**Hand-over note: visit to a contract packer of cosmetics**

They fit inserts into cosmetic cases by hand, five at a time, and the work wears out wrists. They want a floor-standing twin-head gantry station: two heads over a work table, with a closed cabinet below. Sister companies want the same, so plan on 40 a year.

**The work**
- Case: 31 mm diameter, 58 mm above its shoulder. The tail below is 27.9 mm diameter and 46 mm long.
- Insert: 20 mm diameter, 60 mm long. Five stand head down at 55 mm pitch on the packer's carrier strip, 22 mm wide, with their heads 68 mm above its underside. They must end head up in the cases.
- Seating takes up to 120 N per insert, flush within 0.5 mm. The case support must bear 750 N in all.
- Each head carries up to 2 kg.
- 12 s of machine time per row. Loading and unloading are by hand.

**The place**
- Floor bay 1.1 x 1.1 m with doors shut. A duct hangs at 2.1 m, and nothing may touch it in motion.
- Under 260 kg; two people roll it into place.
- Cases are loaded between 700 and 900 mm above the floor.
- Supply: 230 V single phase, 950 W, and air at 6 bar.
- Dry room with cosmetic powder, wiped down daily with alcohol.
- The site has its own light curtain, which must plug in. Nothing may close on a hand that reaches through it. Electrical equipment to IEC 60204-1.
- Their fitter has hand tools only and wants catalogue spares.

**Money and our shop**
Selling price about 24,000 euros. We are a small special-machine builder: no budget for moulds, dies or patterns at this number, and our largest milling machine travels 700 mm.

**Design reasoning**

**What the row of five asks for**

Seating needs 5 x 120 = 600 N. The outer cases stand 4 x 55 = 220 mm apart, so that force is spread along a line. The inserts must be lifted, turned over, carried sideways and set down before they are pressed.

**Decisions**

1. **One head transfers, the other presses.** Two identical heads could each do both jobs. But the row hangs 40 mm off the turning axis, so pressing through the jaws would load the swivel with 600 x 0.04 = 24 N m. A compact air rotary actuator gives 5.5 N m. The right head therefore only sets each insert 20 mm deep; the left head slides over and presses.

2. **Both heads are inverted U's.** A one-sided arm over the row would carry 600 N at about 280 mm, or 168 N m. With hangers 560 mm apart, each side takes 300 N. Both heads share two 15 mm profile rails. The right head has long blocks because of its tall tower.

3. **The bridge stands on the table.** It could hang from the frame, but then welding distortion would set the alignment of heads and nests. Instead, the seats for four posts and four fixture pedestals are reamed in one jig. Accelerating the right head, about 25 kg loaded, at 5 m/s² pushes sideways with 125 N. Four 25 mm posts, free over 390 mm and held at both ends, give 4 x 12EI/L³ = 3,200 N/mm, so they sway 0.04 mm. Posts of 16 mm would sway six times as much.

4. **Two servos, everything else on air.** Eight servo axes more would break the price. The traverse needs several positions, and the lift's lower height sets the 20 mm depth, so both are taught; the other motions run to an end stop or to the work. Both servos are 400 W with the same flange, and the lift's has a brake.

5. **A welded stainless frame.** Slotted aluminium profile would need no welding, but its grooves hold powder. 304 tube, 50 x 50 x 1.5 mm, wipes clean. The table is 12 mm 304 plate: S235 is cheaper, but blackened it needs an oil film, which the alcohol strips. At 840 x 900 mm it exceeds our milling travel, so it is laser-cut, then drilled and reamed in the jig.

6. **Cases hang by their shoulders.** Their tails end 1 mm above the ejector, so pressing loads the nest plate and not the ejector. The ejector then lifts the row 24 mm for the hand. Five air plungers of 120 N back the cases against the pusher's 25 N each.

**What each motion needs and gets (air at 0.6 MPa unless stated)**

- Traverse: an estimated 360 N at 5 m/s², screw and rotor included, still to be tested. A 10 mm lead gives 1.27 x 2π x 0.9 / 0.010 = 718 N and 500 mm/s. The drive is limited to 500 N, and to 150 N among the work.
- Lift: about 17 kg, 167 N. A 5 mm lead gives 1,436 N and 250 mm/s. The drive is limited to that force, as the motor's 4,200 N peak would bring the tower plate to about its yield stress.
- Swivel: 2 kg at 40 mm and the jaws, about 1 N m, against 5.5 N m. Two 6205 bearings carry it.
- Grip: two 20 mm cylinders pull 316 N, 63 N per insert. Rubber pads share it out.
- Cross slide: about 11 kg on ball rails, against 482 N from a 32 mm cylinder.
- Press: four 20 mm pistons give 4 x 314 x 0.6 = 754 N against 600 N. Both cylinders bottom at flush, so the bar ends level.
- Pusher and clamp: turned down to 0.2 MPa, giving 126 N and 94 N.
- Ejector: 294 N, against 20 N for a 2 kg row.

**Cables, tubes and stopping**

A backplate divides the cabinet: electrics behind it, valves in front, each with its own locked door. The valves' door would also bare the side of the electrics, so a 304 sheet closes that off; its four screws are reached through the rear door. The gap for the lines over the backplate, 600 mm wide and 123 mm high, still lets a hand through, so every terminal behind it must be finger-safe. Two risers bring the heads' and the header's lines through the table. A drag chain feeds the right head, and hanging loops feed the left.

Both stop buttons act on a two-channel relay. It gives the drives a quick stop and drops the air at once, and removes drive power after 0.2 s. From 500 mm/s at 5 m/s² the traverse stops in 0.5² / (2 x 5) = 25 mm. The light curtain has its own relay. When it trips, the press lifts and the pusher and clamp open by spring-return valves. The ejector valve has two solenoids and keeps the row raised.

**Making 40 a year without moulds**

- Frame: sawn tube, TIG-welded with laser-cut caps and pads, then drilled and passivated.
- Panels, doors and header: laser-cut 304 sheet, 1.5 mm, folded where they need flanges. Silicone fills their open corners. All laser-cut sheets and the table have their edges rounded after cutting.
- Bridge, heads and fixtures: mostly 6061-T6, milled from plate. The longest pieces are the 640 mm beams, sawn from 304 flat bar and skimmed.
- Posts, guide rods and ejector rods: ground shafting, tapped. Pedestals and swivel shafts: turned 304 bar. Post sockets: turned 6061-T6.
- Press pads and the swivel's Oldham disc: turned acetal. Grip pads: laser-cut NBR.
- Bought: servos, ball screws, rails, bearings, cylinders, valves, chain and controls.

**Order of assembly and service**

1. Weld and finish the frame; set the rivet nuts, the backplate and the sheet beside the electrics; tilt the table in from the front.
2. Fit castors and feet, then the ejector and both fixtures.
3. Build the bridge on the bench, lower its posts into the table and clamp the sockets.
4. Add the left carriage, then the end plates, cross cylinder and traverse motor, then the rest of the left head.
5. Build the right head's tower and hang the swivel between its hangers.
6. Fit chain, risers, controls, cabinet units, seals, panels and doors; run the lines.

Key holes reach the coupling screws and lock nuts, so a motor comes off with hand tools.

**Check against the brief**

- Cases, inserts and carrier: met at nominal size: 28 mm nests for the 27.9 mm tails, 20.4 mm jaw notches, and a 24 mm channel for the carrier. The cases' tolerance must be asked of the buyer, as the nests leave 0.1 mm.
- Floor bay: met. About 930 x 948 mm over feet, air unit and stop button.
- Height: met. With the right head at its left stop, the 900 mm chain cannot rise above (√(900² - 352²) + 1,294 + 1,532) / 2 + 21 = 1,848 mm.
- Mass: the pieces add up to about 240 kg, against 260 kg; to be weighed. Four castors carry 100 kg each; whether two people can roll it is to be tested.
- Loading height: met, nest plate at 795 mm.
- Supply: met. The two servo axes move in turn, so they and the 24 V supply take 400 + 120 = 520 W, which leaves 430 W for losses. Air is 6 bar.
- 12 s: the planned moves add up to 8.5 s without sensor delays; to be tested.
- 120 N per insert: met by calculation at the press. The right head's first 20 mm must take less than 5.5 / 0.04 / 5 = 27 N per insert, or the swivel gives way; to be tested.
- Flush within 0.5 mm: to be tested, and may still be missed on a full row of tight inserts. At 300 N per side a 304 beam alone, without its rail's help, lifts Fa²b²/(3EIL) = 0.15 mm (a = 185, b = 415, L = 600 mm, E = 200,000 N/mm²); in 6061-T6 it would lift 0.43 mm. The press bar, 60 mm deep, bends by up to 600 x 484³ / (48 x 69,000 x 288,000) = 0.07 mm; at 40 mm it would bend 0.24 mm. That leaves 0.28 mm for the left carriage, the table, the pedestals and the nest plate, which bend too, and for errors in height; their share is still to be worked out. Shims at the press pads must take up those errors; the model has no shims there yet.
- 750 N on the nest: met at the pedestals and the nest plate. The load is 35 mm off their axes, so the worse one takes 467 x 0.035 = 16 N m; its joint opens at 29 N m. The plate's bending stress is at most 467 x 84.5 / 2,400 = 16 N/mm², against 276 at yield.
- 2 kg per head: met by the drives above.
- Powder and wiping: met but for the rails, which have only wipers and end seals, the bare ball screws, the blackened screws, whose oil the alcohol strips, and for the openings round lines and the slots round doors, front panel, header and uprights. Frame, panels and table are 304. Foam seals keep powder out at the doors, the front panel and the header, and rubber plugs close the three screwdriver holes under the header. But in front of the seals, 2 mm slots stay open where no cloth reaches, 20 mm deep at the doors and 38 mm at the front panel, and there are such slots beside the header. Between table and uprights are 1 mm slots, 12 mm deep. Silicone must fill those at the front panel, the header and the uprights once all parts are fitted, and foam strips glued round the doors, close to their faces, must fill the doors'. The model has no such strips yet. The risers' tops and two table holes also let powder in round their lines. They need sealing bushes, the rails and ball screws bellows, and the blackened screws a zinc-flake coating, all still to be added.
- Light curtain: missed. A socket is fitted, and press, pusher and clamp open. The buyer must say whether the curtain's plug fits it, and whether the curtain also guards the open sides and rear above the table; if not, fixed guards must, which the model lacks. But a grip or ejector stroke already begun runs on, for up to 25 / 100 = 0.25 s, and the swivel and cross slide go limp and may run on. All four need pilot-operated check valves at their cylinders, with a hand release, and the grip and ejector exhaust-centre valves, so that a trip halts them; the run-on left, once measured, sets how far off the curtain must stand. Where the check valves and their pilot tubes go is still to be worked out. The model that follows has none of these added valves yet; all of them must be in it before release.
- IEC 60204-1: to be tested.
- Hand tools and spares: met for motors, cylinders and valves, but the many screw sizes are a nuisance. The swivel bearings are pressed into their hangers and the tail bearings onto their ball screws, so they must be supplied fitted to spare hangers and screws.
- Price: not costed. Air axes, catalogue units, shared servo size and the site's own curtain serve it.

Other weak spots, both still open:
- A stop button empties all cylinders, so gripped inserts may drop and a raised row sinks, which the check valves must prevent.
- The strength of most pieces is not yet tested, and must be worked out before release.

design.py (build123d, millimetres) builds the pieces and their assembly, and ends with product, the parts list, where each made piece names the folder of its shop programs. Its other words: bodies: what moves as one, the first standing still; joins: how the copies of a body hold; joints: a tree, each at 0 in the pose drawn; after: joints that move first; holds_by: the pair that keeps a setting, or hand, or load; stops: copies that meet at the end of a range; loops: pins that close a linkage; couples: gears, screws, belts and cables; cables: drawn only; order: each copy with the way it comes from, and how far; show: about six seconds of the product at work; yearly: how many are made in a year; spec: the ratings, loads, sizes and flows of such a product; drives: what moves each axis; tools: tool points with their payload; unit: two parts of one bought reducer or screw. Part 1 of 6:

FILE: design.py
"""Twin-head gantry station: sets a row of five inserts into cosmetic cases and presses them home."""

import math
from functools import cache
from itertools import product as combinations

from build123d import *


# ---------------------------------------------------------------- directions and patterns

UP, DOWN, LEFT, RIGHT, FRONT, REAR = (0, 0, 1), (0, 0, -1), (-1, 0, 0), (1, 0, 0), (0, -1, 0), (0, 1, 0)
ABOVE, BELOW = (Align.CENTER, Align.CENTER, Align.MIN), (Align.CENTER, Align.CENTER, Align.MAX)
ORIGIN = [(0, 0, 0)]


def pm(size, middle=0):
    return (middle - size, middle + size)


def row(pitch, count, middle=0):
    return tuple(middle + pitch * (k - (count - 1) / 2) for k in range(count))


def grid(*axes):
    """Every point that the given x, y and z values make."""
    return list(combinations(*[a if isinstance(a, (tuple, list)) else (a,) for a in axes]))


def level(spots, z):
    return [(p[0], p[1], z) for p in spots]


def at(point, way=UP, across=None):
    """The place at a point whose z axis points that way."""
    return Location(Plane(origin=point, z_dir=way, x_dir=across or (REAR if way[0] else RIGHT)))


def on(place, way, spots):
    return [place * at(p, way) for p in spots]


# ---------------------------------------------------------------- standard sizes

# Metric threads: pitch, tap drill, clearance hole, counterbore, counterbore depth
THREAD = {4: (0.7, 3.3, 4.5, 8, 4.5), 5: (0.8, 4.2, 5.5, 10, 5.5), 6: (1, 5, 6.6, 11, 6.5), 8: (1.25, 6.8, 9, 15, 8.5), 10: (1.5, 8.5, 11, 18, 10.5)}
CAP_HEAD = {4: 7, 5: 8.5, 6: 10, 8: 13, 10: 16}  # ISO 4762
SUNK_HEAD = {4: 9, 5: 11.2, 6: 13.4}  # ISO 10642
SUNK_BELOW = 0.2  # a countersunk head lies this far under the face
FINE_M10 = (1.25, 8.8)  # pitch and tap drill
G_EIGHTH = (9.7, 0.907)  # G1/8 port: diameter and pitch
LEAD_IN = 0.5
SLIP = 0.02  # a pilot is this much under its H7 bore
TIGHT = 0.02  # an N7 seat is this much under its bearing
PRESSED = 0.01  # an m5 journal is this much over its bearing
DOWEL_D, DOWEL_L = 5, 16  # ISO 2338, half in each piece
DOWEL_DEPTH = DOWEL_L / 2 + 1.5
DOWEL_SLOT_L, DOWEL_SLOT_W = 7, DOWEL_D + 2 * SLIP  # the second dowel of a pair bears on the flanks only

# ---------------------------------------------------------------- the work

# A case stands on the nest plate with its shoulder. Its tail hangs through to 1 over the ejector, which lifts it by 24 for the hand.
# The inserts stand head down on the pegs of a carrier strip. The jaws take them INSERT_GRIP from the head, turn them over and
# slide them INSERT_ENTRY into the cases. They then stand 40 proud, 10 under the raised pads, and the press's full stroke sets them flush.
CASE_D, CASE_H, CASE_TAIL_D, CASE_TAIL_L = 31, 58, 27.9, 46
INSERT_D, INSERT_L, INSERT_GRIP, INSERT_ENTRY = 20, 60, 15, 20
CARRIER_W, CARRIER_H = 22, 68
FIXTURE_Z, FIXTURE_T = 780, 15
CASE_TOP = FIXTURE_Z + FIXTURE_T + CASE_H

# ---------------------------------------------------------------- frame and cabinet

WIDTH, DEPTH = 840, 900
TUBE, TUBE_WALL, TUBE_R = 50, 1.5, 2
BASE_Z, TABLE_Z, HEADER_Z, TOP_Z = 100, 695, 1230, 1480
TABLE_T, CAP_T = 12, 2
FLOOR_T, FLOOR_LAP = 1.5, 12
SPAN_X, SPAN_Y = WIDTH - 2 * TUBE, DEPTH - 2 * TUBE
LEG_X, LEG_Y = (WIDTH - TUBE) / 2, (DEPTH - TUBE) / 2
UPRIGHT_L = TOP_Z - CAP_T - BASE_Z
LOW_RAIL_Z, TABLE_RAIL_Z, TOP_RAIL_Z = BASE_Z + TUBE / 2, TABLE_Z - TABLE_T - TUBE / 2, TOP_Z - TUBE / 2
PANEL_SCREWS = row(300, 3)
TABLE_SCREW_X, TABLE_SCREW_Y = 245, 260
RIVET_NUT_D, RIVET_NUT_L, PANEL_NUT_D, PANEL_NUT_L = 9, 15, 6, 10  # flush rivet nuts M6 and M4
PAD_W, PAD_L, PAD_T = 98, 150, 10
CASTOR_STEM, CASTOR_AT = 10, (30, 97)  # from the foot's stem
FOOT_D, FOOT_STEM, FOOT_SOLE = 80, 16, 7
WHEEL_D, WHEEL_W, WHEEL_TRAIL, WHEEL_Z = 50, 20, 22, 35

SHEET, BEND_R = 1.5, 1.5
# Panels, doors and backplate stand PANEL_GAP off the welded frame, and are shimmed at their screws.
# The frame's holes are spotted through them and through the table, and drilled after welding.
PANEL_GAP, PANEL_SET_BACK, PANEL_FLANGE, PANEL_PLAY = 2, 1, 38, 0.4
PANEL_H = TABLE_RAIL_Z - LOW_RAIL_Z - TUBE - 2 * PANEL_GAP
PANEL_Z = (LOW_RAIL_Z + TABLE_RAIL_Z) / 2
FLANGE_HOLE_Y = TUBE / 2 - PANEL_SET_BACK
SIDE_COVER_W, COVER_HEIGHT = SPAN_Y + 20, 560
DOOR_SPANS, DOOR_FLANGE, DOOR_EARTH = (SPAN_X, SPAN_Y), 20, (50, -80)  # the rear door opens the electrics, the left one the valves
SEAL_W, SEAL_T = 6, 8  # foam that the edges of doors and front panel press on; sizes are as pressed: order 10 for the 8, and 3 for the 2 of the header cover's
SHIELD_W, SHIELD_X, SHIELD_WIRE = 374, -211, (-174, SHEET, -201.5)  # between the electrics and the left door, with a way for that door's earth wire
SHIELD_SCREWS, SHIELD_HOLES = pm(160, SHIELD_X), grid(pm(160), SHEET, pm(TABLE_RAIL_Z - PANEL_Z))
HINGE_Z, HINGE_W, HINGE_H, HINGE_T, HINGE_HOLE_X, HINGE_HOLE_Z = pm(160), 30, 50, 5, 18, pm(15)
HINGE_HEIGHTS = [z + hole for z in HINGE_Z for hole in HINGE_HOLE_Z]
LOCK_IN, LOCK_NOSE, LOCK_SCREW_Z, STRIKE = 37, 16, pm(18), (16, 50)  # cam lock, from the upright
VENT_AT, VENT_SLOTS, VENT_SLOT, FAN_HOLES = (230, 90), row(10, 9), (84, 5), 105  # 120 fan
FAN_FILTER_T = 10
INLET_AT, GLAND_HOLE, PLUG_AT, PLUG_H = (300, -180), 16.3, (300, 880), 28
AIR_UNIT_AT, AIR_UNIT_SCREWS, AIR_PORT = (50, -60), grid(pm(30), 0, 45), (55, 29)  # outside, on the right cover
AIR_INLET_AT, DUMP_GLAND_AT, GUARD_SOCKET_AT = (-80, AIR_UNIT_AT[1]), (70, 80), (INLET_AT[0], -120)
RATING_PLATE, RATING_PLATE_AT = (102, 68), (-280, 570)
LEGEND_PLATE, LEGEND_Z, LABEL_T = (35, 18), (1338, 1253), 0.8

HEADER_W, HEADER_H, HEADER_D = SPAN_X - 2 * PANEL_GAP, TOP_Z - TUBE - HEADER_Z, 80
HEADER_MID = HEADER_Z + HEADER_H / 2
HEADER_FOOT_Z = 1247  # screws into the uprights take the blow on the stop button
SCREEN_X, SCREEN, SCREEN_CUTOUT, SCREEN_GLASS, SCREEN_D = 172, (204, 150), (192, 138), (154, 86), 32  # 7 inch panel
BUTTON_X, SELECTOR_Z, STOP_Z, BUTTON_HOLE = -252, 1367, 1287, 22.3  # IEC 60947-5-1 mounting hole
COVER_W, COVER_H = HEADER_W - 2 * SHEET - PANEL_PLAY, HEADER_H - 2 * SHEET - 4
COVER_FLANGE, COVER_SCREW_Y, COVER_SCREW_Z = 25, 66, pm(60)
COVER_GLANDS = [(-330, -55), (-295, -55), (-330, SELECTOR_Z - HEADER_MID)]
BOX_AT, BOX, BOX_SPLIT, BOX_BUTTON_Y, BOX_LEGEND_X = (333, 57), (70, 110, 63), 30, 23, -24.5
BOX_SCREWS, BOX_CABLE = grid(pm(22), 38, 0), (0, 8)

# The backplate divides the cabinet: electrics behind it, air in front of it
PLATE_T, PLATE_FLANGE, PLATE_W = 2, 40, SPAN_X - 2 * PANEL_GAP
PLATE_Y, PLATE_Z = DEPTH / 2 + 22, (110, 675)
NOTCH_W, NOTCH_Z, EARTH_AT, EARTH_STUD_L, EARTH_FLANGE_T = 600, 560, (-20, 180), 10, 2
TABLE_EARTH = (EARTH_AT[0], 680, -TABLE_T)
DIN_X, DIN_L, DIN_Z, DIN_SCREW = 130, 420, (470, 260), 200  # 35 x 7.5 rail, EN 60715
DIN_UNITS = {  # x, rail, width, height, depth
    "Breaker": (295, 0, 36, 85, 70), "Contactor": (245, 0, 45, 77, 86), "Safety relay": (200, 0, 22, 100, 115), "Guard relay": (177, 0, 22, 100, 115), "PLC": (70, 0, 190, 90, 80),
    "Mains filter": (290, 1, 45, 90, 70), "Power supply": (220, 1, 40, 125, 113), "Terminal strip": (60, 1, 200, 55, 45)}
DRIVE, DRIVE_X, DRIVE_Z, DRIVE_SCREW = (45, 150, 150), (-280, -190), 380, 82
VALVES, VALVE_PITCH, VALVES_AT, VALVES_SCREWS = 8, 19, (60, 380), grid(pm(88), 0, pm(14))
SPLITTER_AT, SPLITTER_SCREWS = (5, 525), grid(pm(68), 0, 0)

# ---------------------------------------------------------------- bridge

MID_Y = 455  # the middle plane of bridge, heads and fixtures
POST_X, POST_Y, POST_D, POST_PILOT = (-245, 355), 245, 25, 6
POST_SPIGOT = (20, 8)  # diameter and length, in a reamed hole of the table
SOCKET_FLANGE_D, SOCKET_FLANGE_T, SOCKET_D, SOCKET_H, SOCKET_BOLT_R = 68, 8, 42, 55, 27.5
SOCKET_SLIT, SOCKET_SLIT_Z, SOCKET_CLAMP_X, SOCKET_CLAMP_Z, SOCKET_CLAMP_SEAT = 2, 25, 16.5, (35, 48), 6
SOCKET_BOLTS = grid(pm(SOCKET_BOLT_R), 0, SOCKET_FLANGE_T) + grid(0, pm(SOCKET_BOLT_R), SOCKET_FLANGE_T)
RISER_X, RISER_D, RISER_WALL, RISER_TOP = -328, 50, 1.5, 1115
RISER_BORE, GROMMET_L = RISER_D - 2 * RISER_WALL, 11
COLLAR_D, COLLAR_TOP_D, COLLAR_H, COLLAR_RIM, COLLAR_LIP, COLLAR_BORE, COLLAR_WAY = 70, 56, 46, 13, 5, 50.3, 45
COLLAR_BOLTS, COLLAR_SET_Z = grid(pm(30), 0, 0), 9
BRIDGE_Z, BRIDGE_D = 1140, 540
BLOCK_W, BLOCK_STEP, BLOCK_H, BLOCK_CROWN, BLOCK_FILLET = 40, 47, 78, 400, 8.5
END_T, END_SCREW_Z, END_DOWEL_Y = 12, 22, pm(155)
END_SCREWS = [(y, END_SCREW_Z) for y in (*pm(190), *pm(120))]
BRIDGE_X, POST_SPAN = sum(POST_X) / 2, POST_X[1] - POST_X[0]
BEAM_L, BEAM_W, BEAM_T, BEAM_SCREW_Y = POST_SPAN + BLOCK_W, 50, 20, pm(17)
BEAM_Z, BEAM_DOWEL = BRIDGE_Z + BLOCK_STEP, 13
RAIL_W, RAIL_H, RAIL_L, RAIL_HOLES, RAIL_SEAT = 15, 12.5, 636, row(60, 11), 7.2  # low 15 mm profile rail
RUNNER_W, RUNNER_TOP, RUNNER_HOLE_Y = 34, 24, 13
RUNNER, LONG_RUNNER = (57, 13), (79, 17)  # length, and holes from the middle; a long block bears 290 N m in pitch
CARRIAGE_Z, CARRIAGE_T = BEAM_Z + BEAM_T + RUNNER_TOP, 15
RUNNER_SCREWS, LONG_RUNNER_SCREWS = [grid(pm(holes), (*pm(RUNNER_HOLE_Y, -POST_Y), *pm(RUNNER_HOLE_Y, POST_Y)), CARRIAGE_T) for _, holes in (RUNNER, LONG_RUNNER)]

# Both screw drives are measured along the screw from the seat of the bearing unit
UNIT_FLANGE, UNIT_FLANGE_T, UNIT_D, UNIT_L, UNIT_BOLTS = 44, 10, 36, 17, 15.55  # FK12, M4 on a 44 circle
JOURNAL_D, STUB_D, LOCK_NUT_AT, LOCK_NUT_T, JOURNAL_END = 12, 10, 19, 8, 28
COUPLING_AT, COUPLING_D, COUPLING_L, COUPLING_HUB, COUPLING_SCREW = 29, 30, 35, 11, 10  # jaw coupling, size 14: each shaft ends with its hub
MOTOR_W, MOTOR_PILOT, MOTOR_BOLTS, MOTOR_FLANGE_T, MOTOR_SHAFT, MOTOR_SHAFT_L = 60, 50, 24.75, 8, 14, 30  # 60 servo flange, M5 on a 70 circle
STUB_END, MOTOR_AT = COUPLING_AT + COUPLING_HUB, COUPLING_AT + COUPLING_L - COUPLING_HUB + MOTOR_SHAFT_L
KEY_HOLE_D = 6.6  # a key reaches the lock nut's set screw and both clamp screws, off the axis and along it:
KEY_HOLES = [(0, LOCK_NUT_AT + LOCK_NUT_T / 2), (COUPLING_SCREW, COUPLING_AT + COUPLING_HUB / 2), (COUPLING_SCREW, COUPLING_AT + COUPLING_L - COUPLING_HUB / 2)]
TRAVERSE_MOTOR_L, LIFT_MOTOR_L = 90, 125
MOUNT_BORE, MOUNT_SPIGOT, MOUNT_SPIGOT_L, MOUNT_BOLT_HOLE, MOUNT_EARTH = 38, 44, 2, 5.8, (-MOTOR_W / 2, -10, 11)
TAIL_BEARING = (10, 26, 8, 15.1)  # 6000: bore, outside, width, inner ring
TRAVERSE_SEAT_X = POST_X[0] + BLOCK_W / 2
TRAVERSE_SCREW, TRAVERSE_TAIL = (20, 10), POST_SPAN - BLOCK_W + 2  # diameter and lead; seat to tail bearing
TRAVERSE_NUT = (36, 54, 58, 44, 47, 6)  # DIN 69051: body, length, flange, flats, bolt circle, bolts
LIFT_SCREW, LIFT_NUT, NUT_FLANGE_T = (16, 5), (28, 42, 48, 40, 38, 5), 10
BUFFER_D, BUFFER_L, BUFFER_AT, HOME_AT = 20, 30, (-45, 60), (45, 60)  # y, and z over the bridge's underside
ABSORBER_D, ABSORBER_PITCH, ABSORBER_L, ABSORBER_STROKE, ABSORBER_CAP = 14, 1.5, 56, 10, 6  # it bottoms with the carriages 2 apart
SENSOR_D, SENSOR_L, SENSOR_RANGE, SENSOR_LEAD = 8, 50, 20, 3  # they switch ahead of the buffers, and stand back from their squeeze

# ---------------------------------------------------------------- left head

LEFT_X, LEFT_W, LEFT_HANGER_T, LEFT_HANGER_Z = -110, 66, 12, 925
HEAD_SPAN = 560  # between the hangers of either head
CROSSBAR_T, LEFT_CROSSBAR_Z, LEFT_CROSSBAR_SCREW, LEFT_HANGER_SCREW = 16, 1018, 24.5, 20
CROSS_AT, CROSS_STROKE, CROSS_W, CROSS_L, CROSS_BOLTS, CROSS_PILOT = (-63, 53), 50, 45, 144, 16.25, 30  # ISO 15552, bore 32
JOINT_L = 45  # floating joint
LUG_L, LUG_Y, LUG_H, LUG_SCREWS, LIMIT_AT = 60, (-85, -31), 53, grid(pm(18), (-77, -55), 0), (-41, 80)
TWIN_W, TWIN_T, TWIN_RODS, TWIN_GAP, TWIN_PLATE, TWIN_PLATE_SIDE = 62, 25, 14, 10, 13, 13.5  # twin-rod cylinder, bore 20
TWIN_HOLES = [(0, 31), (-26.5, 51), (26.5, 51), (0, 70)]  # across, and back from its front face
TWIN_TOOL_HOLES = 21
PRESS_Z, PRESS_STROKE, PRESS_CYLINDER_L = 908, 50, 101
PRESS_BRACKET_W, PRESS_BRACKET_T, PRESS_BRACKET_Z = 60, 12, (886, 944)
PRESS_BRACKET_Y = HEAD_SPAN / 2 - TWIN_T / 2 - TWIN_PLATE_SIDE
PRESS_TOOL_Z = PRESS_Z - TWIN_GAP - TWIN_PLATE / 2
PRESS_BAR_W, PRESS_BAR_H, PRESS_BAR_SCREWS = 16, 60, (8, 26)
PRESS_BAR_L = 2 * (PRESS_BRACKET_Y - PRESS_BRACKET_T)
PRESS_PAD_D, PRESS_PAD_T = 30, 6  # a pad covers the case's rim
PRESS_BAR_Z = CASE_TOP + PRESS_STROKE + PRESS_PAD_T  # both cylinders bottom at flush, so the bar ends level and does not stall on the work
DOG_Z, DOG_D, DOG_HOLE, DOG_L, DOG_DEPTH = 905, 4, 4.03, 20, 7
OUTRIGGER_X, OUTRIGGER_W, OUTRIGGER_T, OUTRIGGER_TONGUE, OUTRIGGER_SCREWS = (-99, -12), 76, 18, 8, grid(-22, pm(18), 0)
OUTRIGGER_Z = LEFT_CROSSBAR_Z - CROSSBAR_T / 2 - OUTRIGGER_TONGUE
REGULATOR_X, REGULATOR_SCREW, MANIFOLD_SCREW = -67, 12, 25
JUNCTION_X, JUNCTION_SCREW = -5, 32
STAND_W, STAND_T, STAND_H, STAND_SCREW, EYE_SCREWS = 51, 8, 184, 14, [(-16, 10), (0, 10)]
STAND_X = OUTRIGGER_X[0] + STAND_W / 2

# ---------------------------------------------------------------- right head

RIGHT_X, RIGHT_W, RIGHT_HANGER_T, SWIVEL_Z = 230, 80, 15, 988
TRAVERSE_RANGE, LIFT_RANGE = (-255, 35), (-115, 5)
RIGHT_CARRIAGE_L, RIGHT_CROSSBAR_W, RIGHT_CROSSBAR_Z, RIGHT_HANGER_SCREW, TIE_HOLE_Z = HEAD_SPAN - 10, 66, 1131, 25, 1213
BRACKET_X, BRACKET_W, BRACKET_H, BRACKET_SCREWS = (-20, 40), 110, 71, grid((-10, 28), pm(40), 0)
ABSORBER_REACH = RIGHT_X + TRAVERSE_RANGE[0] + BRACKET_X[0] - LEFT_X - LUG_L / 2
GUIDE_D, GUIDE_Y, GUIDE_FOOT, GUIDE_PILOT, GUIDE_WASHER = 20, 190, 10, 4, (10.5, 20, 2)  # the foot screws are drawn to 30 kN
TOWER_Z, TOWER_L, TOWER_T, LIFT_HOME_Y = 1470, 430, 15, 70
GUIDE_Z = CARRIAGE_Z + CARRIAGE_T - GUIDE_FOOT
GUIDE_L = TOWER_Z + GUIDE_PILOT - GUIDE_Z
LIFT_TAIL = TOWER_Z - CARRIAGE_Z - CARRIAGE_T + 1
LIFT_BAR_Z, LIFT_BAR_T = 1425, 20
BUSH_D, BUSH_L, BUSH_FLANGE, BUSH_FLANGE_T, BUSH_BOLTS = 32, 80, 42, 8, 15.2  # LMK20L
STOP_RING_D, STOP_RING_T = 28, 12
# Each outer ring is pressed against its hanger's shoulder on the bench, and stands proud to centre the cover or the adapter.
# The journals slip in: the end cap clamps the front inner ring, and the rear one floats.
SWIVEL_BEARING = (25, 52, 15, 33.6)  # 6205
ABUTMENT_D, BEARING_SHOULDER, BEARING_FLOAT = 46, 3, 0.5
BEARING_PROUD = BEARING_SHOULDER + SWIVEL_BEARING[2] - RIGHT_HANGER_T
BEARING_BOLTS, COVER_WINDOW, COVER_T, HANGER_R = [(x, z) for x in pm(30) for z in pm(28)], 49, 8, 6
END_CAP_D, END_CAP_T = 41, 6
ADAPTER_L, ADAPTER_T, RETAINER_LIP, ADAPTER_BORE, ROTARY_BOLTS, ROTARY_THREAD = 150, 40, 2.5, 64, 52, 22
ROTARY, ROTARY_TABLE_D, ROTARY_TABLE_H, ROTARY_PILOT_H = (152, 46, 80), 56, 11, 4  # rack-and-pinion rotary actuator
DISC_T, DISC_BOLTS, SLOT_DEPTH, TONGUE_W, TONGUE_L, TONGUE_D = 10, 14, 6.5, 10, 10, 24
OLDHAM_D, OLDHAM_T, OLDHAM_TONGUE, OLDHAM_LEAD_IN = 40, 11.8, 6, 0.8  # slot and tongue cross, and take up 1 of offset
SHAFT_FLANGE_D, SHAFT_FLANGE_T, SHAFT_SHOULDER_D, SHAFT_GAP, SHAFT_BOLTS = 64, 10, 31, 3, 22
SHAFT_SPIGOT_D, SHAFT_SPIGOT_L = 10, 6
CRADLE_T, CRADLE_H = 20, 60
CRADLE_L = HEAD_SPAN - 2 * (SHAFT_FLANGE_T + SHAFT_GAP)
GRIP_X, GRIP_OPEN, GRIP_STROKE = 40, 6, 10
JAW_L, JAW_H, JAW_NOTCH, JAW_NOTCH_D, MOVING_JAW_T = 270, 24, 4, 20.4, 14
GRIP_PAD_W, GRIP_PAD_T, PAD_POCKET_W, PAD_POCKET_R = 16, 3, 30, 6.5  # 60 Shore A: each insert sinks 0.3 into its own pad at 63 N
ROD_BUSH_D = 10
FIXED_JAW_FACE = GRIP_X - INSERT_D / 2 + JAW_NOTCH
MOVING_JAW_FACE = GRIP_X + INSERT_D / 2 - JAW_NOTCH + GRIP_OPEN
GRIP_CYLINDER = (34, 32, 20, 8, 12, 4)  # width, length, bore, rod, bolts, their thread
GRIP_MANIFOLD_L, GRIP_MANIFOLD_W, GRIP_MANIFOLD_SCREWS = 32, 30, grid(0, pm(8), -10)
STRAP_Z, STRAP_SCREW, STRAP_T = 1395, 18, 9
SADDLE_Y, SADDLE_H, SADDLE_SCREW_Z, GRIP_LEADS_Z = -150, 15, -10, -21

# ---------------------------------------------------------------- drag chain

CHAIN_Y, LINK_PITCH, LINK_H, LINK_W, LINK_SIDE, LINK_BAR, PIVOT_CAP_D = 350, 50, 42, 50, 2.5, 2.5, 15
CHAIN_FOOT_Z, CHAIN_FOOT, END_LINK_L, END_LINK_SCREWS = BRIDGE_Z + BLOCK_H, (27, 44), 70, grid(-52, pm(9), 0)
CHAIN_HEADINGS = (90, 55, 50, *[24.5] * 9, 24, 22.5, 4.5, -46, -94.5, -135)  # of each link, from the bridge to the tower
CHAIN_START = (POST_X[0] - BLOCK_W / 2 - END_T - LINK_H / 2, CHAIN_FOOT_Z + 6 + END_LINK_L)
CHAIN_PIVOTS = [CHAIN_START]
for heading in CHAIN_HEADINGS:
    CHAIN_PIVOTS.append((CHAIN_PIVOTS[-1][0] + LINK_PITCH * math.cos(math.radians(heading)), CHAIN_PIVOTS[-1][1] + LINK_PITCH * math.sin(math.radians(heading))))
CHAIN_BENDS = (1, 7, 10, 13)  # the chain bends at these pivots and at its last one
CHAIN_SEAT_W, CHAIN_SEAT_L, CHAIN_SEAT_SCREW = 40, 90, 36
CHAIN_SEAT_X = round(CHAIN_PIVOTS[-1][0] + END_LINK_SCREWS[0][0], 1)
CHAIN_SEAT_H = round(CHAIN_PIVOTS[-1][1] - LINK_H / 2 - TOWER_Z - TOWER_T, 2)
CHAIN_FOOT_SCREWS = grid(20, pm(18), 0)

# ---------------------------------------------------------------- fixtures

FIXTURE_L, PEDESTAL_D, PEDESTAL_Y = 300, 16, 112
PEDESTAL_SPIGOT, PEDESTAL_WASHER, TOMMY_D = (10, 4), (6.4, 17, 3), 5  # a spigot in the table and one in the plate; the screws are drawn to 10 kN
STOP_T, STOP_Y = 12, 143
NEST_X, NEST_PITCH, NEST_D, NEST_PLATE_X, NEST_PEDESTAL_X = -60, 55, CASE_TAIL_D + 0.1, (-17, 75), 35
NESTS = row(NEST_PITCH, 5)
GRIP_ROD_Y, JAW_SCREW_Y, JAW_DOWEL_Y = 1.5 * NEST_PITCH, NEST_PITCH / 2, 2 * NEST_PITCH
NEST_STOP = (8, 46, 31)  # middle, width, height
# Five air plungers run out of the rest bar to their end stops, 120 N each, and back the cases against the pusher's 25 N each.
# The adjuster studs set them so that the cases stand upright on the nests' axis. They draw back to give the fingers room.
REST_BAR_X, REST_BAR_L, REST_BAR_H, REST_BAR_SLOPE, REST_Z = (37, 67), 268, 40, (20, 15), 20
REST_BAR_W = REST_BAR_X[1] - REST_BAR_X[0]
REST_D, REST_FLANGE_D, REST_FLANGE_T, REST_BORE, REST_ROD, REST_STROKE, REST_CAP_D, REST_PORT = 30, 33, 1, 16, 6, 15, 14, 11
REST_REACH = REST_BAR_X[0] - REST_STROKE - CASE_D / 2
REST_TUBES = [y + side for y in NESTS for side in pm(REST_PORT)]
ADJUSTER_Y, ADJUSTER, ADJUSTER_SCREWS, STUD_Z, STUD_L, STUD_DEPTH = pm(1.5 * NEST_PITCH), (10, 20, 55), pm(5), 46, 55, 12
SHELF_X, SHELF_W, SHELF_T, SHELF_SCREWS = (-136, -1), 72, 10, grid(-8, pm(NEST_PITCH / 2), 0)
SHORT_STROKE, SHORT_CYLINDER_L, PUSHER_X = 10, 90, -50
PUSH_BAR_T, PUSH_BAR_L, PUSH_BAR_H, PUSH_BAR_RISE = 8, 250, 28, 4
PUSH_STRIP_T = 2  # rubber shares the push among the cases
EJECTOR_X, EJECTOR_STROKE, EJECTOR_L, EJECTOR_T, PACKING_X = -87, 25, 270, 10, 38.5
EJECTOR_Z = FIXTURE_Z + FIXTURE_T - CASE_TAIL_L - 1 - EJECTOR_T
EJECTOR_SECTION = [(-9, 0), (26, 0), (26, -5), (45, -5), (45, 3), (32, 3), (32, EJECTOR_T), (-9, EJECTOR_T)]
EJECTOR_ROD_D, EJECTOR_ROD_L, EJECTOR_ROD_Y = 10, 95, 105
EJECTOR_BUSH_D, EJECTOR_BUSH_FLANGE, EJECTOR_BUSH_BOLTS = 19, 6, 14.5  # LMH10
EJECTOR_CYLINDER = (40, 56, 25, 10, 14, 5)
SPARE_X, SPARE_HOLES, SPARE_D = -50, row(40, 8, MID_Y), 12.5  # ways for the tubes of other fixtures, plugged from below
REST_HOLE_X, REST_HOLE_D, TUBE_HOLES, TUBE_HOLE_D = 5, 8, [(-120, MID_Y), (192, MID_Y - 10)], 22
CARRIER_X, CARRIER_PLATE_X, CARRIER_PEDESTAL_X, CARRIER_STOP = 135, (-27, 72), 17, (16, 60, 37)
FENCE_X, FENCE_Y, FENCE_H, FENCE_SCREWS = (-27, -11), (-110, 135), 38, grid(-19, (-90, 60, 115), 0)
CLAMP_X, CLAMP_JAW_X, CLAMP_JAW_L, CLAMP_JAW_Z, CLAMP_JAW_T, CLAMP_POST_T = 50, (13, 30), 170, 24, 21, 15
CLAMP_POST_X = CLAMP_X + TWIN_GAP + SHORT_STROKE + TWIN_PLATE
CARRIER_LEAD_IN = 3  # on the front and top edges of fence and clamp jaw

# ---------------------------------------------------------------- features


def block(x, y, z, mode=Mode.ADD):
    """A box between limits in x, y and z."""
    with Locations((sum(x) / 2, sum(y) / 2, sum(z) / 2)):
        Box(abs(x[1] - x[0]), abs(y[1] - y[0]), abs(z[1] - z[0]), mode=mode)


def boss(way, spots, d, height):
    with Locations(*[at(p, way) for p in spots]):
        Cylinder(d / 2, height, align=ABOVE)


def drilled(way, spots, d, depth):
    """Holes into the face that looks that way."""
    with Locations(*[at(p, way) for p in spots]):
        Cylinder(d / 2, depth, align=BELOW, mode=Mode.SUBTRACT)


def tapped(way, spots, m, depth, fine=None):
    """Blind threads; the tap drill goes three pitches deeper."""
    pitch, core = fine or THREAD[m][:2]
    drilled(way, spots, m, depth)
    drilled(way, spots, core, depth + 3 * pitch)


def counterbored(way, spots, m, depth):
    drilled(way, spots, THREAD[m][2], depth)
    drilled(way, spots, *THREAD[m][3:])


def bevelled(way, spots, d, mouth):
    with Locations(*[at(p, way) for p in spots]):
        Cone(d / 2, mouth / 2, (mouth - d) / 2, align=BELOW, mode=Mode.SUBTRACT)


def countersunk(way, spots, m, depth):
    drilled(way, spots, THREAD[m][2], depth)
    bevelled(way, spots, THREAD[m][2], SUNK_HEAD[m] + 2 * SUNK_BELOW)


def seat(way, spots, d, depth):
    """H7 bores with a lead-in."""
    drilled(way, spots, d, depth)
    bevelled(way, spots, d, d + 2 * LEAD_IN)


def dowelled(way, spots):
    drilled(way, spots, DOWEL_D, DOWEL_DEPTH)


def hole_and_slot(way, dowels, depth):
    """Takes a pair of dowels: a reamed hole locates the piece, and a slot that points at the hole keeps it from turning."""
    hole, slot = dowels
    seat(way, [hole], DOWEL_D, depth)
    face = Plane(origin=slot, x_dir=Vector(slot) - Vector(hole), z_dir=way)
    with BuildSketch(face) as section:
        SlotOverall(DOWEL_SLOT_L, DOWEL_SLOT_W)
    extrude(section.sketch, -depth, mode=Mode.SUBTRACT)
    chamfer(edges(Select.LAST).group_by(Axis(slot, way))[-1], LEAD_IN)


def outline(plane, points):
    with BuildSketch(plane) as sketch:
        with BuildLine():
            Polyline(*points, close=True)
        make_face()
    return sketch.sketch


def turned(points):
    """Revolves (radius, z) points about z."""
    revolve(outline(Plane.XZ, points), Axis.Z)


def hexagon(flats, z0, z1):
    with BuildSketch(Plane.XY.offset(z0)) as sketch:
        RegularPolygon(flats / 2, 6, major_radius=False)
    extrude(sketch.sketch, z1 - z0)


def slab(plane, width, height, radius, thickness, mode=Mode.ADD):
    with BuildSketch(plane) as sketch:
        RectangleRounded(width, height, radius)
    extrude(sketch.sketch, thickness, mode=mode)


def flange(edge, outward, length, depth, t=SHEET, r=BEND_R):
    """A flange bent toward +y from the edge of a sheet whose outer face is y = 0."""
    with BuildSketch(Plane(origin=edge, x_dir=outward, z_dir=Vector(outward).cross(Vector(REAR)))) as section:
        with BuildLine():
            RadiusArc((-r - t, 0), (0, r + t), -r - t)
            Polyline((0, r + t), (0, depth), (-t, depth), (-t, r + t))
            RadiusArc((-t, r + t), (-r - t, t), r)
            Line((-r - t, t), (-r - t, 0))
        make_face()
    extrude(section.sketch, length / 2, both=True)


def tray(width, height, depth):
    """A sheet with four flanges and open corners."""
    flat_w, flat_h = width - 2 * (SHEET + BEND_R), height - 2 * (SHEET + BEND_R)
    block(pm(flat_w / 2), (0, SHEET), pm(flat_h / 2))
    for side in (-1, 1):
        flange((side * width / 2, 0, 0), (side, 0, 0), flat_h, depth)
        flange((0, 0, side * height / 2), (0, 0, side), flat_w, depth)


def frame_tube(length):
    with BuildSketch(Plane.YZ) as section:
        RectangleRounded(TUBE, TUBE, TUBE_R)
        RectangleRounded(TUBE - 2 * TUBE_WALL, TUBE - 2 * TUBE_WALL, TUBE_R - TUBE_WALL, mode=Mode.SUBTRACT)
    extrude(section.sketch, length / 2, both=True)


def nut_bolts(nut, z=0):
    """The six holes in a ball nut's flange."""
    return [(nut[4] / 2 * math.cos(math.radians(a)), nut[4] / 2 * math.sin(math.radians(a)), z) for a in row(45, 3) + row(45, 3, 180)]


def rod_profile(d, length):
    r = d / 2
    return [(0, 0), (r - LEAD_IN, 0), (r, LEAD_IN), (r, length - LEAD_IN), (r - LEAD_IN, length), (0, length)]


def spigot_end(d, spigot, z, way):
    """A rod's end from the axis outward: the spigot reaches that way from the shoulder at z."""
    r, tip = (spigot[0] - SLIP) / 2, z + way * spigot[1]
    return [(0, tip), (r - LEAD_IN, tip), (r, tip - way * LEAD_IN), (r, z), (d / 2 - LEAD_IN, z), (d / 2, z - way * LEAD_IN)]


# ---------------------------------------------------------------- frame


def make_front_upright():
    with BuildPart() as part:
        frame_tube(UPRIGHT_L)
        drilled(UP, grid(BASE_Z + UPRIGHT_L / 2 - HEADER_FOOT_Z, 0, TUBE / 2), PANEL_NUT_D, TUBE_WALL)
    return part.part


def make_rear_upright():
    with BuildPart() as part:
        frame_tube(UPRIGHT_L)
        hinges = grid([BASE_Z + UPRIGHT_L / 2 - PANEL_Z - z for z in HINGE_HEIGHTS], (TUBE + PANEL_GAP) / 2 - HINGE_HOLE_X, TUBE / 2)
        drilled(UP, hinges, PANEL_NUT_D, TUBE_WALL)
    return part.part


def make_panel_rail():
    with BuildPart() as part:
        frame_tube(SPAN_X)
        drilled(UP, grid(PANEL_SCREWS, 0, TUBE / 2), PANEL_NUT_D, TUBE_WALL)
    return part.part


def make_top_rear_rail():
    with BuildPart() as part:
        frame_tube(SPAN_X)
    return part.part


def make_table_rail():
    with BuildPart() as part:
        frame_tube(SPAN_X)
        drilled(UP, grid(pm(TABLE_SCREW_X), 0, TUBE / 2), RIVET_NUT_D, TUBE_WALL)
        drilled(DOWN, grid(PANEL_SCREWS, 0, -TUBE / 2), PANEL_NUT_D, TUBE_WALL)
    return part.part


def make_low_side_rail():
    with BuildPart() as part:
        frame_tube(SPAN_Y)
        drilled(FRONT, grid(PANEL_SCREWS, -TUBE / 2, 0), PANEL_NUT_D, TUBE_WALL)
        drilled(REAR, grid(0, TUBE / 2, 0), PANEL_NUT_D, TUBE_WALL)
    return part.part


def make_table_side_rail():
    with BuildPart() as part:
        frame_tube(SPAN_Y)
        drilled(UP, grid(pm(TABLE_SCREW_Y), 0, TUBE / 2), RIVET_NUT_D, TUBE_WALL)
        drilled(FRONT, grid(PANEL_SCREWS, -TUBE / 2, 0), PANEL_NUT_D, TUBE_WALL)
        drilled(REAR, grid(0, TUBE / 2, 0), PANEL_NUT_D, TUBE_WALL)
    return part.part


def make_door_sill():
    with BuildPart() as part:
        frame_tube(SPAN_Y)
        drilled(REAR, grid((0, *SHIELD_SCREWS), TUBE / 2, 0), PANEL_NUT_D, TUBE_WALL)
    return part.part


def make_door_head_rail():
    with BuildPart() as part:
        frame_tube(SPAN_Y)
        drilled(UP, grid(pm(TABLE_SCREW_Y), 0, TUBE / 2), RIVET_NUT_D, TUBE_WALL)
        drilled(REAR, grid((0, *SHIELD_SCREWS), TUBE / 2, 0), PANEL_NUT_D, TUBE_WALL)
    return part.part


def make_door_strike():  # the door shuts on it, and the lock's cam turns behind it
    with BuildPart() as part:
        block((-STRIKE[0], 0), pm(STRIKE[1] / 2), (0, CAP_T))
        fillet(part.edges().filter_by(Axis.Z).group_by(Axis.X)[0], 4)
    return part.part


def make_top_side_rail():
    with BuildPart() as part:
        frame_tube(SPAN_Y)
    return part.part


def make_upright_cap():
    with BuildPart() as part:
        slab(Plane.XY, TUBE, TUBE, TUBE_R, CAP_T)
    return part.part


def make_corner_pad():
    with BuildPart() as part:
        slab(Plane(origin=((PAD_W - TUBE) / 2, (PAD_L - TUBE) / 2, -PAD_T / 2)), PAD_W, PAD_L, TUBE_R, PAD_T)
        drilled(UP, grid(0, 0, PAD_T / 2), FOOT_STEM, PAD_T)
        drilled(UP, grid(*CASTOR_AT, PAD_T / 2), CASTOR_STEM, PAD_T)
    return part.part


def make_floor():
    with BuildPart() as part:
        with BuildSketch():
            Rectangle(SPAN_X + 2 * FLOOR_LAP, SPAN_Y + 2 * FLOOR_LAP)
            with GridLocations(WIDTH, DEPTH, 2, 2):
                Rectangle(2 * (PAD_W + 1), 2 * (PAD_L + 1), mode=Mode.SUBTRACT)
        extrude(amount=FLOOR_T)
    return part.part


TABLE_SCREWS = grid(pm(TABLE_SCREW_X), pm(LEG_Y, DEPTH / 2), 0) + grid(pm(LEG_X), pm(TABLE_SCREW_Y, DEPTH / 2), 0)
POSTS = grid(POST_X, pm(POST_Y, MID_Y), 0)
RISERS = grid(RISER_X, pm(POST_Y, MID_Y), 0)
PEDESTALS = grid((NEST_X + NEST_PEDESTAL_X, CARRIER_X + CARRIER_PEDESTAL_X), pm(PEDESTAL_Y, MID_Y), 0)
EJECTOR_RODS = grid(EJECTOR_X, pm(EJECTOR_ROD_Y, MID_Y), 0)
EJECTOR_BOLTS = grid(pm(EJECTOR_CYLINDER[4], EJECTOR_X), pm(EJECTOR_CYLINDER[4], MID_Y), 0)


def around(centres, pattern):
    return [(c[0] + p[0], c[1] + p[1], 0) for c in centres for p in pattern]


CABLE_WAYS = level(TUBE_HOLES, 0) + around([BOX_AT], [BOX_CABLE])


def make_table():
    with BuildPart() as part:
        with BuildSketch(Plane(origin=(0, DEPTH / 2, 0))):
            Rectangle(WIDTH, DEPTH)
            with GridLocations(WIDTH, DEPTH, 2, 2):
                Rectangle(2 * (TUBE + 1), 2 * (TUBE + 1), mode=Mode.SUBTRACT)
        extrude(amount=-TABLE_T)
        countersunk(UP, TABLE_SCREWS, 6, TABLE_T)
        countersunk(UP, EJECTOR_BOLTS, 5, TABLE_T)
        drilled(UP, around(POSTS, SOCKET_BOLTS), 6, TABLE_T)
        drilled(UP, around(EJECTOR_RODS, grid(pm(EJECTOR_BUSH_BOLTS), 0)), 4, TABLE_T)
        drilled(UP, around(RISERS, COLLAR_BOLTS) + around([BOX_AT], BOX_SCREWS), THREAD[4][2], TABLE_T)
        seat(UP, POSTS, POST_SPIGOT[0], TABLE_T)  # reamed in one jig with the pedestals' holes
        seat(UP, PEDESTALS, PEDESTAL_SPIGOT[0], TABLE_T)
        drilled(UP, EJECTOR_RODS, EJECTOR_BUSH_D, TABLE_T)
        drilled(UP, RISERS, RISER_BORE, TABLE_T)
        drilled(UP, grid(SPARE_X, SPARE_HOLES, 0) + grid(EJECTOR_X, MID_Y, 0), SPARE_D, TABLE_T)
        drilled(UP, grid(REST_HOLE_X, [MID_Y + y for y in REST_TUBES], 0), REST_HOLE_D, TABLE_T)
        drilled(UP, CABLE_WAYS, TUBE_HOLE_D, TABLE_T)
        tapped(DOWN, [TABLE_EARTH], 4, 8)
    return part.part


# ---------------------------------------------------------------- panels


def make_front_panel():
    with BuildPart() as part:
        tray(SPAN_X - 2 * PANEL_GAP, PANEL_H, PANEL_FLANGE)
        drilled(UP, grid(PANEL_SCREWS, FLANGE_HOLE_Y, PANEL_H / 2), 5, PANEL_H)
    return part.part


def shifted(middle, pattern):
    return [(middle[0] + p[0], 0, middle[1] + p[2]) for p in pattern]


COVER_SCREWS = grid(PANEL_SCREWS, 0, pm(TABLE_RAIL_Z - PANEL_Z))
FAN_SCREWS = grid(pm(FAN_HOLES / 2, VENT_AT[0]), 0, pm(FAN_HOLES / 2, VENT_AT[1]))
SERVICE_HOLES = [(x, 0, z) for x, z in (INLET_AT, DUMP_GLAND_AT, AIR_INLET_AT, GUARD_SOCKET_AT)]


def vent():
    with BuildSketch(Plane.XZ) as slots:
        with Locations(*[(VENT_AT[0], VENT_AT[1] + z) for z in VENT_SLOTS]):
            SlotOverall(*VENT_SLOT)
    extrude(slots.sketch, -SHEET, mode=Mode.SUBTRACT)
    drilled(FRONT, FAN_SCREWS, THREAD[4][2], SHEET)


def make_side_cover():  # it carries all that comes in from outside, and stays on
    with BuildPart() as part:
        slab(Plane.XZ, SIDE_COVER_W, COVER_HEIGHT, 5, -SHEET)
        drilled(FRONT, COVER_SCREWS, 5, SHEET)
        vent()
        drilled(FRONT, SERVICE_HOLES, GLAND_HOLE, SHEET)
        drilled(FRONT, shifted(AIR_UNIT_AT, AIR_UNIT_SCREWS), PANEL_NUT_D, SHEET)
    return part.part


def hinge_holes(opening, side):
    """On the door (side 1) or on its upright (side -1)."""
    return grid((PANEL_GAP - opening) / 2 + side * HINGE_HOLE_X, 0, HINGE_HEIGHTS)


def door(opening):
    tray(opening - 2 * PANEL_GAP, PANEL_H, DOOR_FLANGE)
    drilled(FRONT, hinge_holes(opening, 1), PANEL_NUT_D, SHEET)
    drilled(FRONT, grid(opening / 2 - LOCK_IN, 0, 0), LOCK_NOSE + 0.3, SHEET)
    drilled(FRONT, grid(opening / 2 - LOCK_IN, 0, LOCK_SCREW_Z), THREAD[4][2], SHEET)


def make_rear_door():
    with BuildPart() as part:
        door(SPAN_X)
    return part.part


def make_side_door():
    with BuildPart() as part:
        door(SPAN_Y)
        vent()
    return part.part


def make_electrics_shield():  # it stays on while the valves' door is open
    with BuildPart() as part:
        slab(Plane.XZ, SHIELD_W, COVER_HEIGHT, 5, -SHEET)
        drilled(REAR, SHIELD_HOLES, 5, SHEET)
        drilled(REAR, [SHIELD_WIRE], REST_HOLE_D, SHEET)
    return part.part


def make_opening_seal(opening, strike):
    """Foam round an opening of the cabinet, drawn as pressed; a door's strike interrupts it."""
    side, top = opening / 2, PANEL_H / 2 + PANEL_GAP
    with BuildPart() as part:
        block(pm(side), (0, SEAL_T), pm(top))
        block(pm(side - SEAL_W), (0, SEAL_T), pm(top - SEAL_W), Mode.SUBTRACT)
        if strike:
            block((side - SEAL_W, side), (0, SEAL_T), pm(strike / 2), Mode.SUBTRACT)
    return part.part


def make_cover_seal():
    with BuildPart() as part:
        block(pm(COVER_W / 2), pm(SEAL_T / 2), (0, PANEL_GAP))
    return part.part


def make_header():
    with BuildPart() as part:
        tray(HEADER_W, HEADER_H, HEADER_D)
        block(pm(SCREEN_CUTOUT[0] / 2, SCREEN_X), (0, SHEET), pm(SCREEN_CUTOUT[1] / 2), Mode.SUBTRACT)
        drilled(FRONT, grid(BUTTON_X, 0, (SELECTOR_Z - HEADER_MID, STOP_Z - HEADER_MID)), BUTTON_HOLE, SHEET)
        drilled(UP, grid(PANEL_SCREWS, FLANGE_HOLE_Y, HEADER_H / 2), 5, SHEET)
        drilled(DOWN, grid(PANEL_SCREWS, FLANGE_HOLE_Y, -HEADER_H / 2), SPARE_D, SHEET)  # way in for the driver, then plugged
        drilled(RIGHT, grid(HEADER_W / 2, COVER_SCREW_Y, COVER_SCREW_Z) + grid(HEADER_W / 2, FLANGE_HOLE_Y, HEADER_FOOT_Z - HEADER_MID), 5, HEADER_W)
    return part.part


def make_header_cover():
    with BuildPart() as part:
        block(pm(COVER_W / 2 - SHEET - BEND_R), (0, SHEET), pm(COVER_H / 2))
        for side in (-1, 1):
            flange((side * COVER_W / 2, 0, 0), (side, 0, 0), COVER_H, COVER_FLANGE)
        drilled(RIGHT, grid(COVER_W / 2, HEADER_D - COVER_SCREW_Y, COVER_SCREW_Z), PANEL_NUT_D, COVER_W)
        drilled(FRONT, [(-x, 0, z) for x, z in COVER_GLANDS], GLAND_HOLE, SHEET)
    return part.part


DIN_SCREWS = grid(pm(DIN_SCREW, DIN_X), 0, DIN_Z)
DRIVE_SCREWS = grid(DRIVE_X, 0, pm(DRIVE_SCREW, DRIVE_Z))
AIR_SCREWS = shifted(VALVES_AT, VALVES_SCREWS) + shifted(SPLITTER_AT, SPLITTER_SCREWS)


def make_backplate():
    with BuildPart() as part:
        block(pm(PLATE_W / 2 - 2 * PLATE_T), (0, PLATE_T), PLATE_Z)
        for side in (-1, 1):
            flange((side * PLATE_W / 2, 0, sum(PLATE_Z) / 2), (side, 0, 0), PLATE_Z[1] - PLATE_Z[0], PLATE_FLANGE, PLATE_T, PLATE_T)
        block(pm(NOTCH_W / 2), (0, PLATE_T), (NOTCH_Z, PLATE_Z[1]), Mode.SUBTRACT)  # way for cables and tubes
        drilled(RIGHT, grid(PLATE_W / 2, PLATE_Y - DEPTH / 2, (LOW_RAIL_Z, TABLE_RAIL_Z)), 5, PLATE_W)
        drilled(FRONT, [(-x, 0, z) for x, _, z in DIN_SCREWS + DRIVE_SCREWS + AIR_SCREWS], PANEL_NUT_D, PLATE_T)
        drilled(FRONT, grid(-EARTH_AT[0], 0, EARTH_AT[1]), THREAD[4][2], PLATE_T)
    return part.part


def make_rating_plate():
    with BuildPart() as part:
        slab(Plane.XY, *RATING_PLATE, 3, LABEL_T)
    return part.part


def make_legend_plate():
    with BuildPart() as part:
        slab(Plane.XY, *LEGEND_PLATE, 1, LABEL_T)
    return part.part

# ---------------------------------------------------------------- bridge

SOCKET_PROFILE = [(POST_D / 2, 0), (SOCKET_FLANGE_D / 2, 0), (SOCKET_FLANGE_D / 2, SOCKET_FLANGE_T - 1), (SOCKET_FLANGE_D / 2 - 1, SOCKET_FLANGE_T), (SOCKET_D / 2, SOCKET_FLANGE_T),
                  (SOCKET_D / 2, SOCKET_H - 1), (SOCKET_D / 2 - 1, SOCKET_H), (POST_D / 2 + LEAD_IN, SOCKET_H), (POST_D / 2, SOCKET_H - LEAD_IN)]


def make_post_socket():
    with BuildPart() as part:
        turned(SOCKET_PROFILE)
        drilled(UP, SOCKET_BOLTS, THREAD[6][2], SOCKET_FLANGE_T)
        block((0, SOCKET_D), pm(SOCKET_D), (SOCKET_SLIT_Z, SOCKET_SLIT_Z + SOCKET_SLIT), Mode.SUBTRACT)
        block((0, SOCKET_D), pm(SOCKET_SLIT / 2), (SOCKET_SLIT_Z, SOCKET_H), Mode.SUBTRACT)
        screws = grid(SOCKET_CLAMP_X, -SOCKET_D / 2, SOCKET_CLAMP_Z)
        drilled(FRONT, screws, 4, SOCKET_D)
        drilled(FRONT, screws, THREAD[4][2], SOCKET_D / 2)
        drilled(FRONT, screws, THREAD[4][3], SOCKET_D / 2 - SOCKET_CLAMP_SEAT)
    return part.part


POST_L = BRIDGE_Z + POST_PILOT - TABLE_Z
POST_PROFILE = spigot_end(POST_D, POST_SPIGOT, 0, -1) + rod_profile(POST_D, POST_L)[3:]


def make_post():
    with BuildPart() as part:
        turned(POST_PROFILE)  # h6 shafting
        tapped(UP, grid(0, 0, POST_L), 10, 23)
    return part.part


COLLAR_PROFILE = [(COLLAR_WAY / 2, 0), (COLLAR_D / 2, 0), (COLLAR_D / 2, COLLAR_RIM), (COLLAR_TOP_D / 2, COLLAR_H), (COLLAR_BORE / 2 + LEAD_IN, COLLAR_H),
                  (COLLAR_BORE / 2, COLLAR_H - LEAD_IN), (COLLAR_BORE / 2, COLLAR_LIP), (COLLAR_WAY / 2, COLLAR_LIP)]


def make_riser_collar():
    with BuildPart() as part:
        turned(COLLAR_PROFILE)
        tapped(DOWN, COLLAR_BOLTS, 4, 10)
        drilled(REAR, grid(0, COLLAR_D / 2, COLLAR_SET_Z), 5, COLLAR_D / 2)
    return part.part


RISER_L = RISER_TOP - TABLE_Z - COLLAR_LIP


def make_riser():
    with BuildPart() as part:
        with BuildSketch():
            Circle(RISER_D / 2)
            Circle(RISER_BORE / 2, mode=Mode.SUBTRACT)
        extrude(amount=RISER_L)
    return part.part


def cross_block(outside):
    """What both cross blocks have; outside is the side that takes the end plate."""
    end, crown = BRIDGE_D / 2, BLOCK_CROWN / 2
    with BuildSketch(Plane.YZ) as side:
        with BuildLine():
            Polyline((-end, 0), (end, 0), (end, BLOCK_STEP), (crown, BLOCK_STEP), (crown, BLOCK_H), (-crown, BLOCK_H), (-crown, BLOCK_STEP), (-end, BLOCK_STEP), close=True)
        make_face()
        fillet([v for v in side.vertices() if abs(abs(v.X) - crown) + abs(v.Y - BLOCK_STEP) < 0.01], BLOCK_FILLET)
    extrude(side.sketch, BLOCK_W / 2, both=True)
    seat(DOWN, grid(0, pm(POST_Y), 0), POST_D, POST_PILOT)
    counterbored(UP, grid(0, pm(POST_Y), BLOCK_STEP), 10, BLOCK_STEP)
    tapped(UP, grid(0, [post + y for post in pm(POST_Y) for y in BEAM_SCREW_Y], BLOCK_STEP), 6, 14)
    dowelled(UP, grid(-outside[0] * BEAM_DOWEL, pm(POST_Y), BLOCK_STEP))
    tapped(outside, [(outside[0] * BLOCK_W / 2, y, z) for y, z in END_SCREWS], 6, 17)


def make_left_cross_block():
    with BuildPart() as part:
        cross_block(LEFT)
        seat(RIGHT, grid(BLOCK_W / 2, 0, BLOCK_STEP), UNIT_D, BLOCK_W)
        tapped(RIGHT, grid(BLOCK_W / 2, pm(UNIT_BOLTS), pm(UNIT_BOLTS, BLOCK_STEP)), 4, 8)
        drilled(RIGHT, grid(BLOCK_W / 2, *CROSS_AT), CROSS_PILOT + 2, BLOCK_W)
        drilled(UP, [(BLOCK_W / 2 - along, off, BLOCK_H) for off, along in KEY_HOLES if along < BLOCK_W], KEY_HOLE_D, BLOCK_H - BLOCK_STEP)
        dowelled(LEFT, grid(-BLOCK_W / 2, END_DOWEL_Y, END_SCREW_Z))
        tapped(UP, [(x - END_T - BLOCK_W / 2, y + CHAIN_Y - MID_Y, BLOCK_H) for x, y, _ in CHAIN_FOOT_SCREWS], 5, 14)
    return part.part


def make_right_cross_block():
    with BuildPart() as part:
        cross_block(RIGHT)
        seat(LEFT, grid(-BLOCK_W / 2, 0, BLOCK_STEP), TAIL_BEARING[1], 12)  # the tail bearing floats
        drilled(LEFT, grid(-BLOCK_W / 2, 0, BLOCK_STEP), 16.5, BLOCK_W)
        tapped(LEFT, grid(-BLOCK_W / 2, *BUFFER_AT), 6, 13)
        drilled(LEFT, grid(-BLOCK_W / 2, *HOME_AT), SENSOR_D, BLOCK_W)
        drilled(RIGHT, grid(BLOCK_W / 2, *HOME_AT), THREAD[8][2], BLOCK_W - 15)
    return part.part


def end_plate(outside):
    block(pm(END_T / 2), pm(BRIDGE_D / 2), (0, BLOCK_H))
    counterbored(outside, [(outside[0] * END_T / 2, y, z) for y, z in END_SCREWS], 6, END_T)


CROSS_SCREWS = grid(END_T / 2, pm(CROSS_BOLTS, CROSS_AT[0]), pm(CROSS_BOLTS, CROSS_AT[1]))
END_DOWELS = grid(END_T / 2, END_DOWEL_Y, END_SCREW_Z)
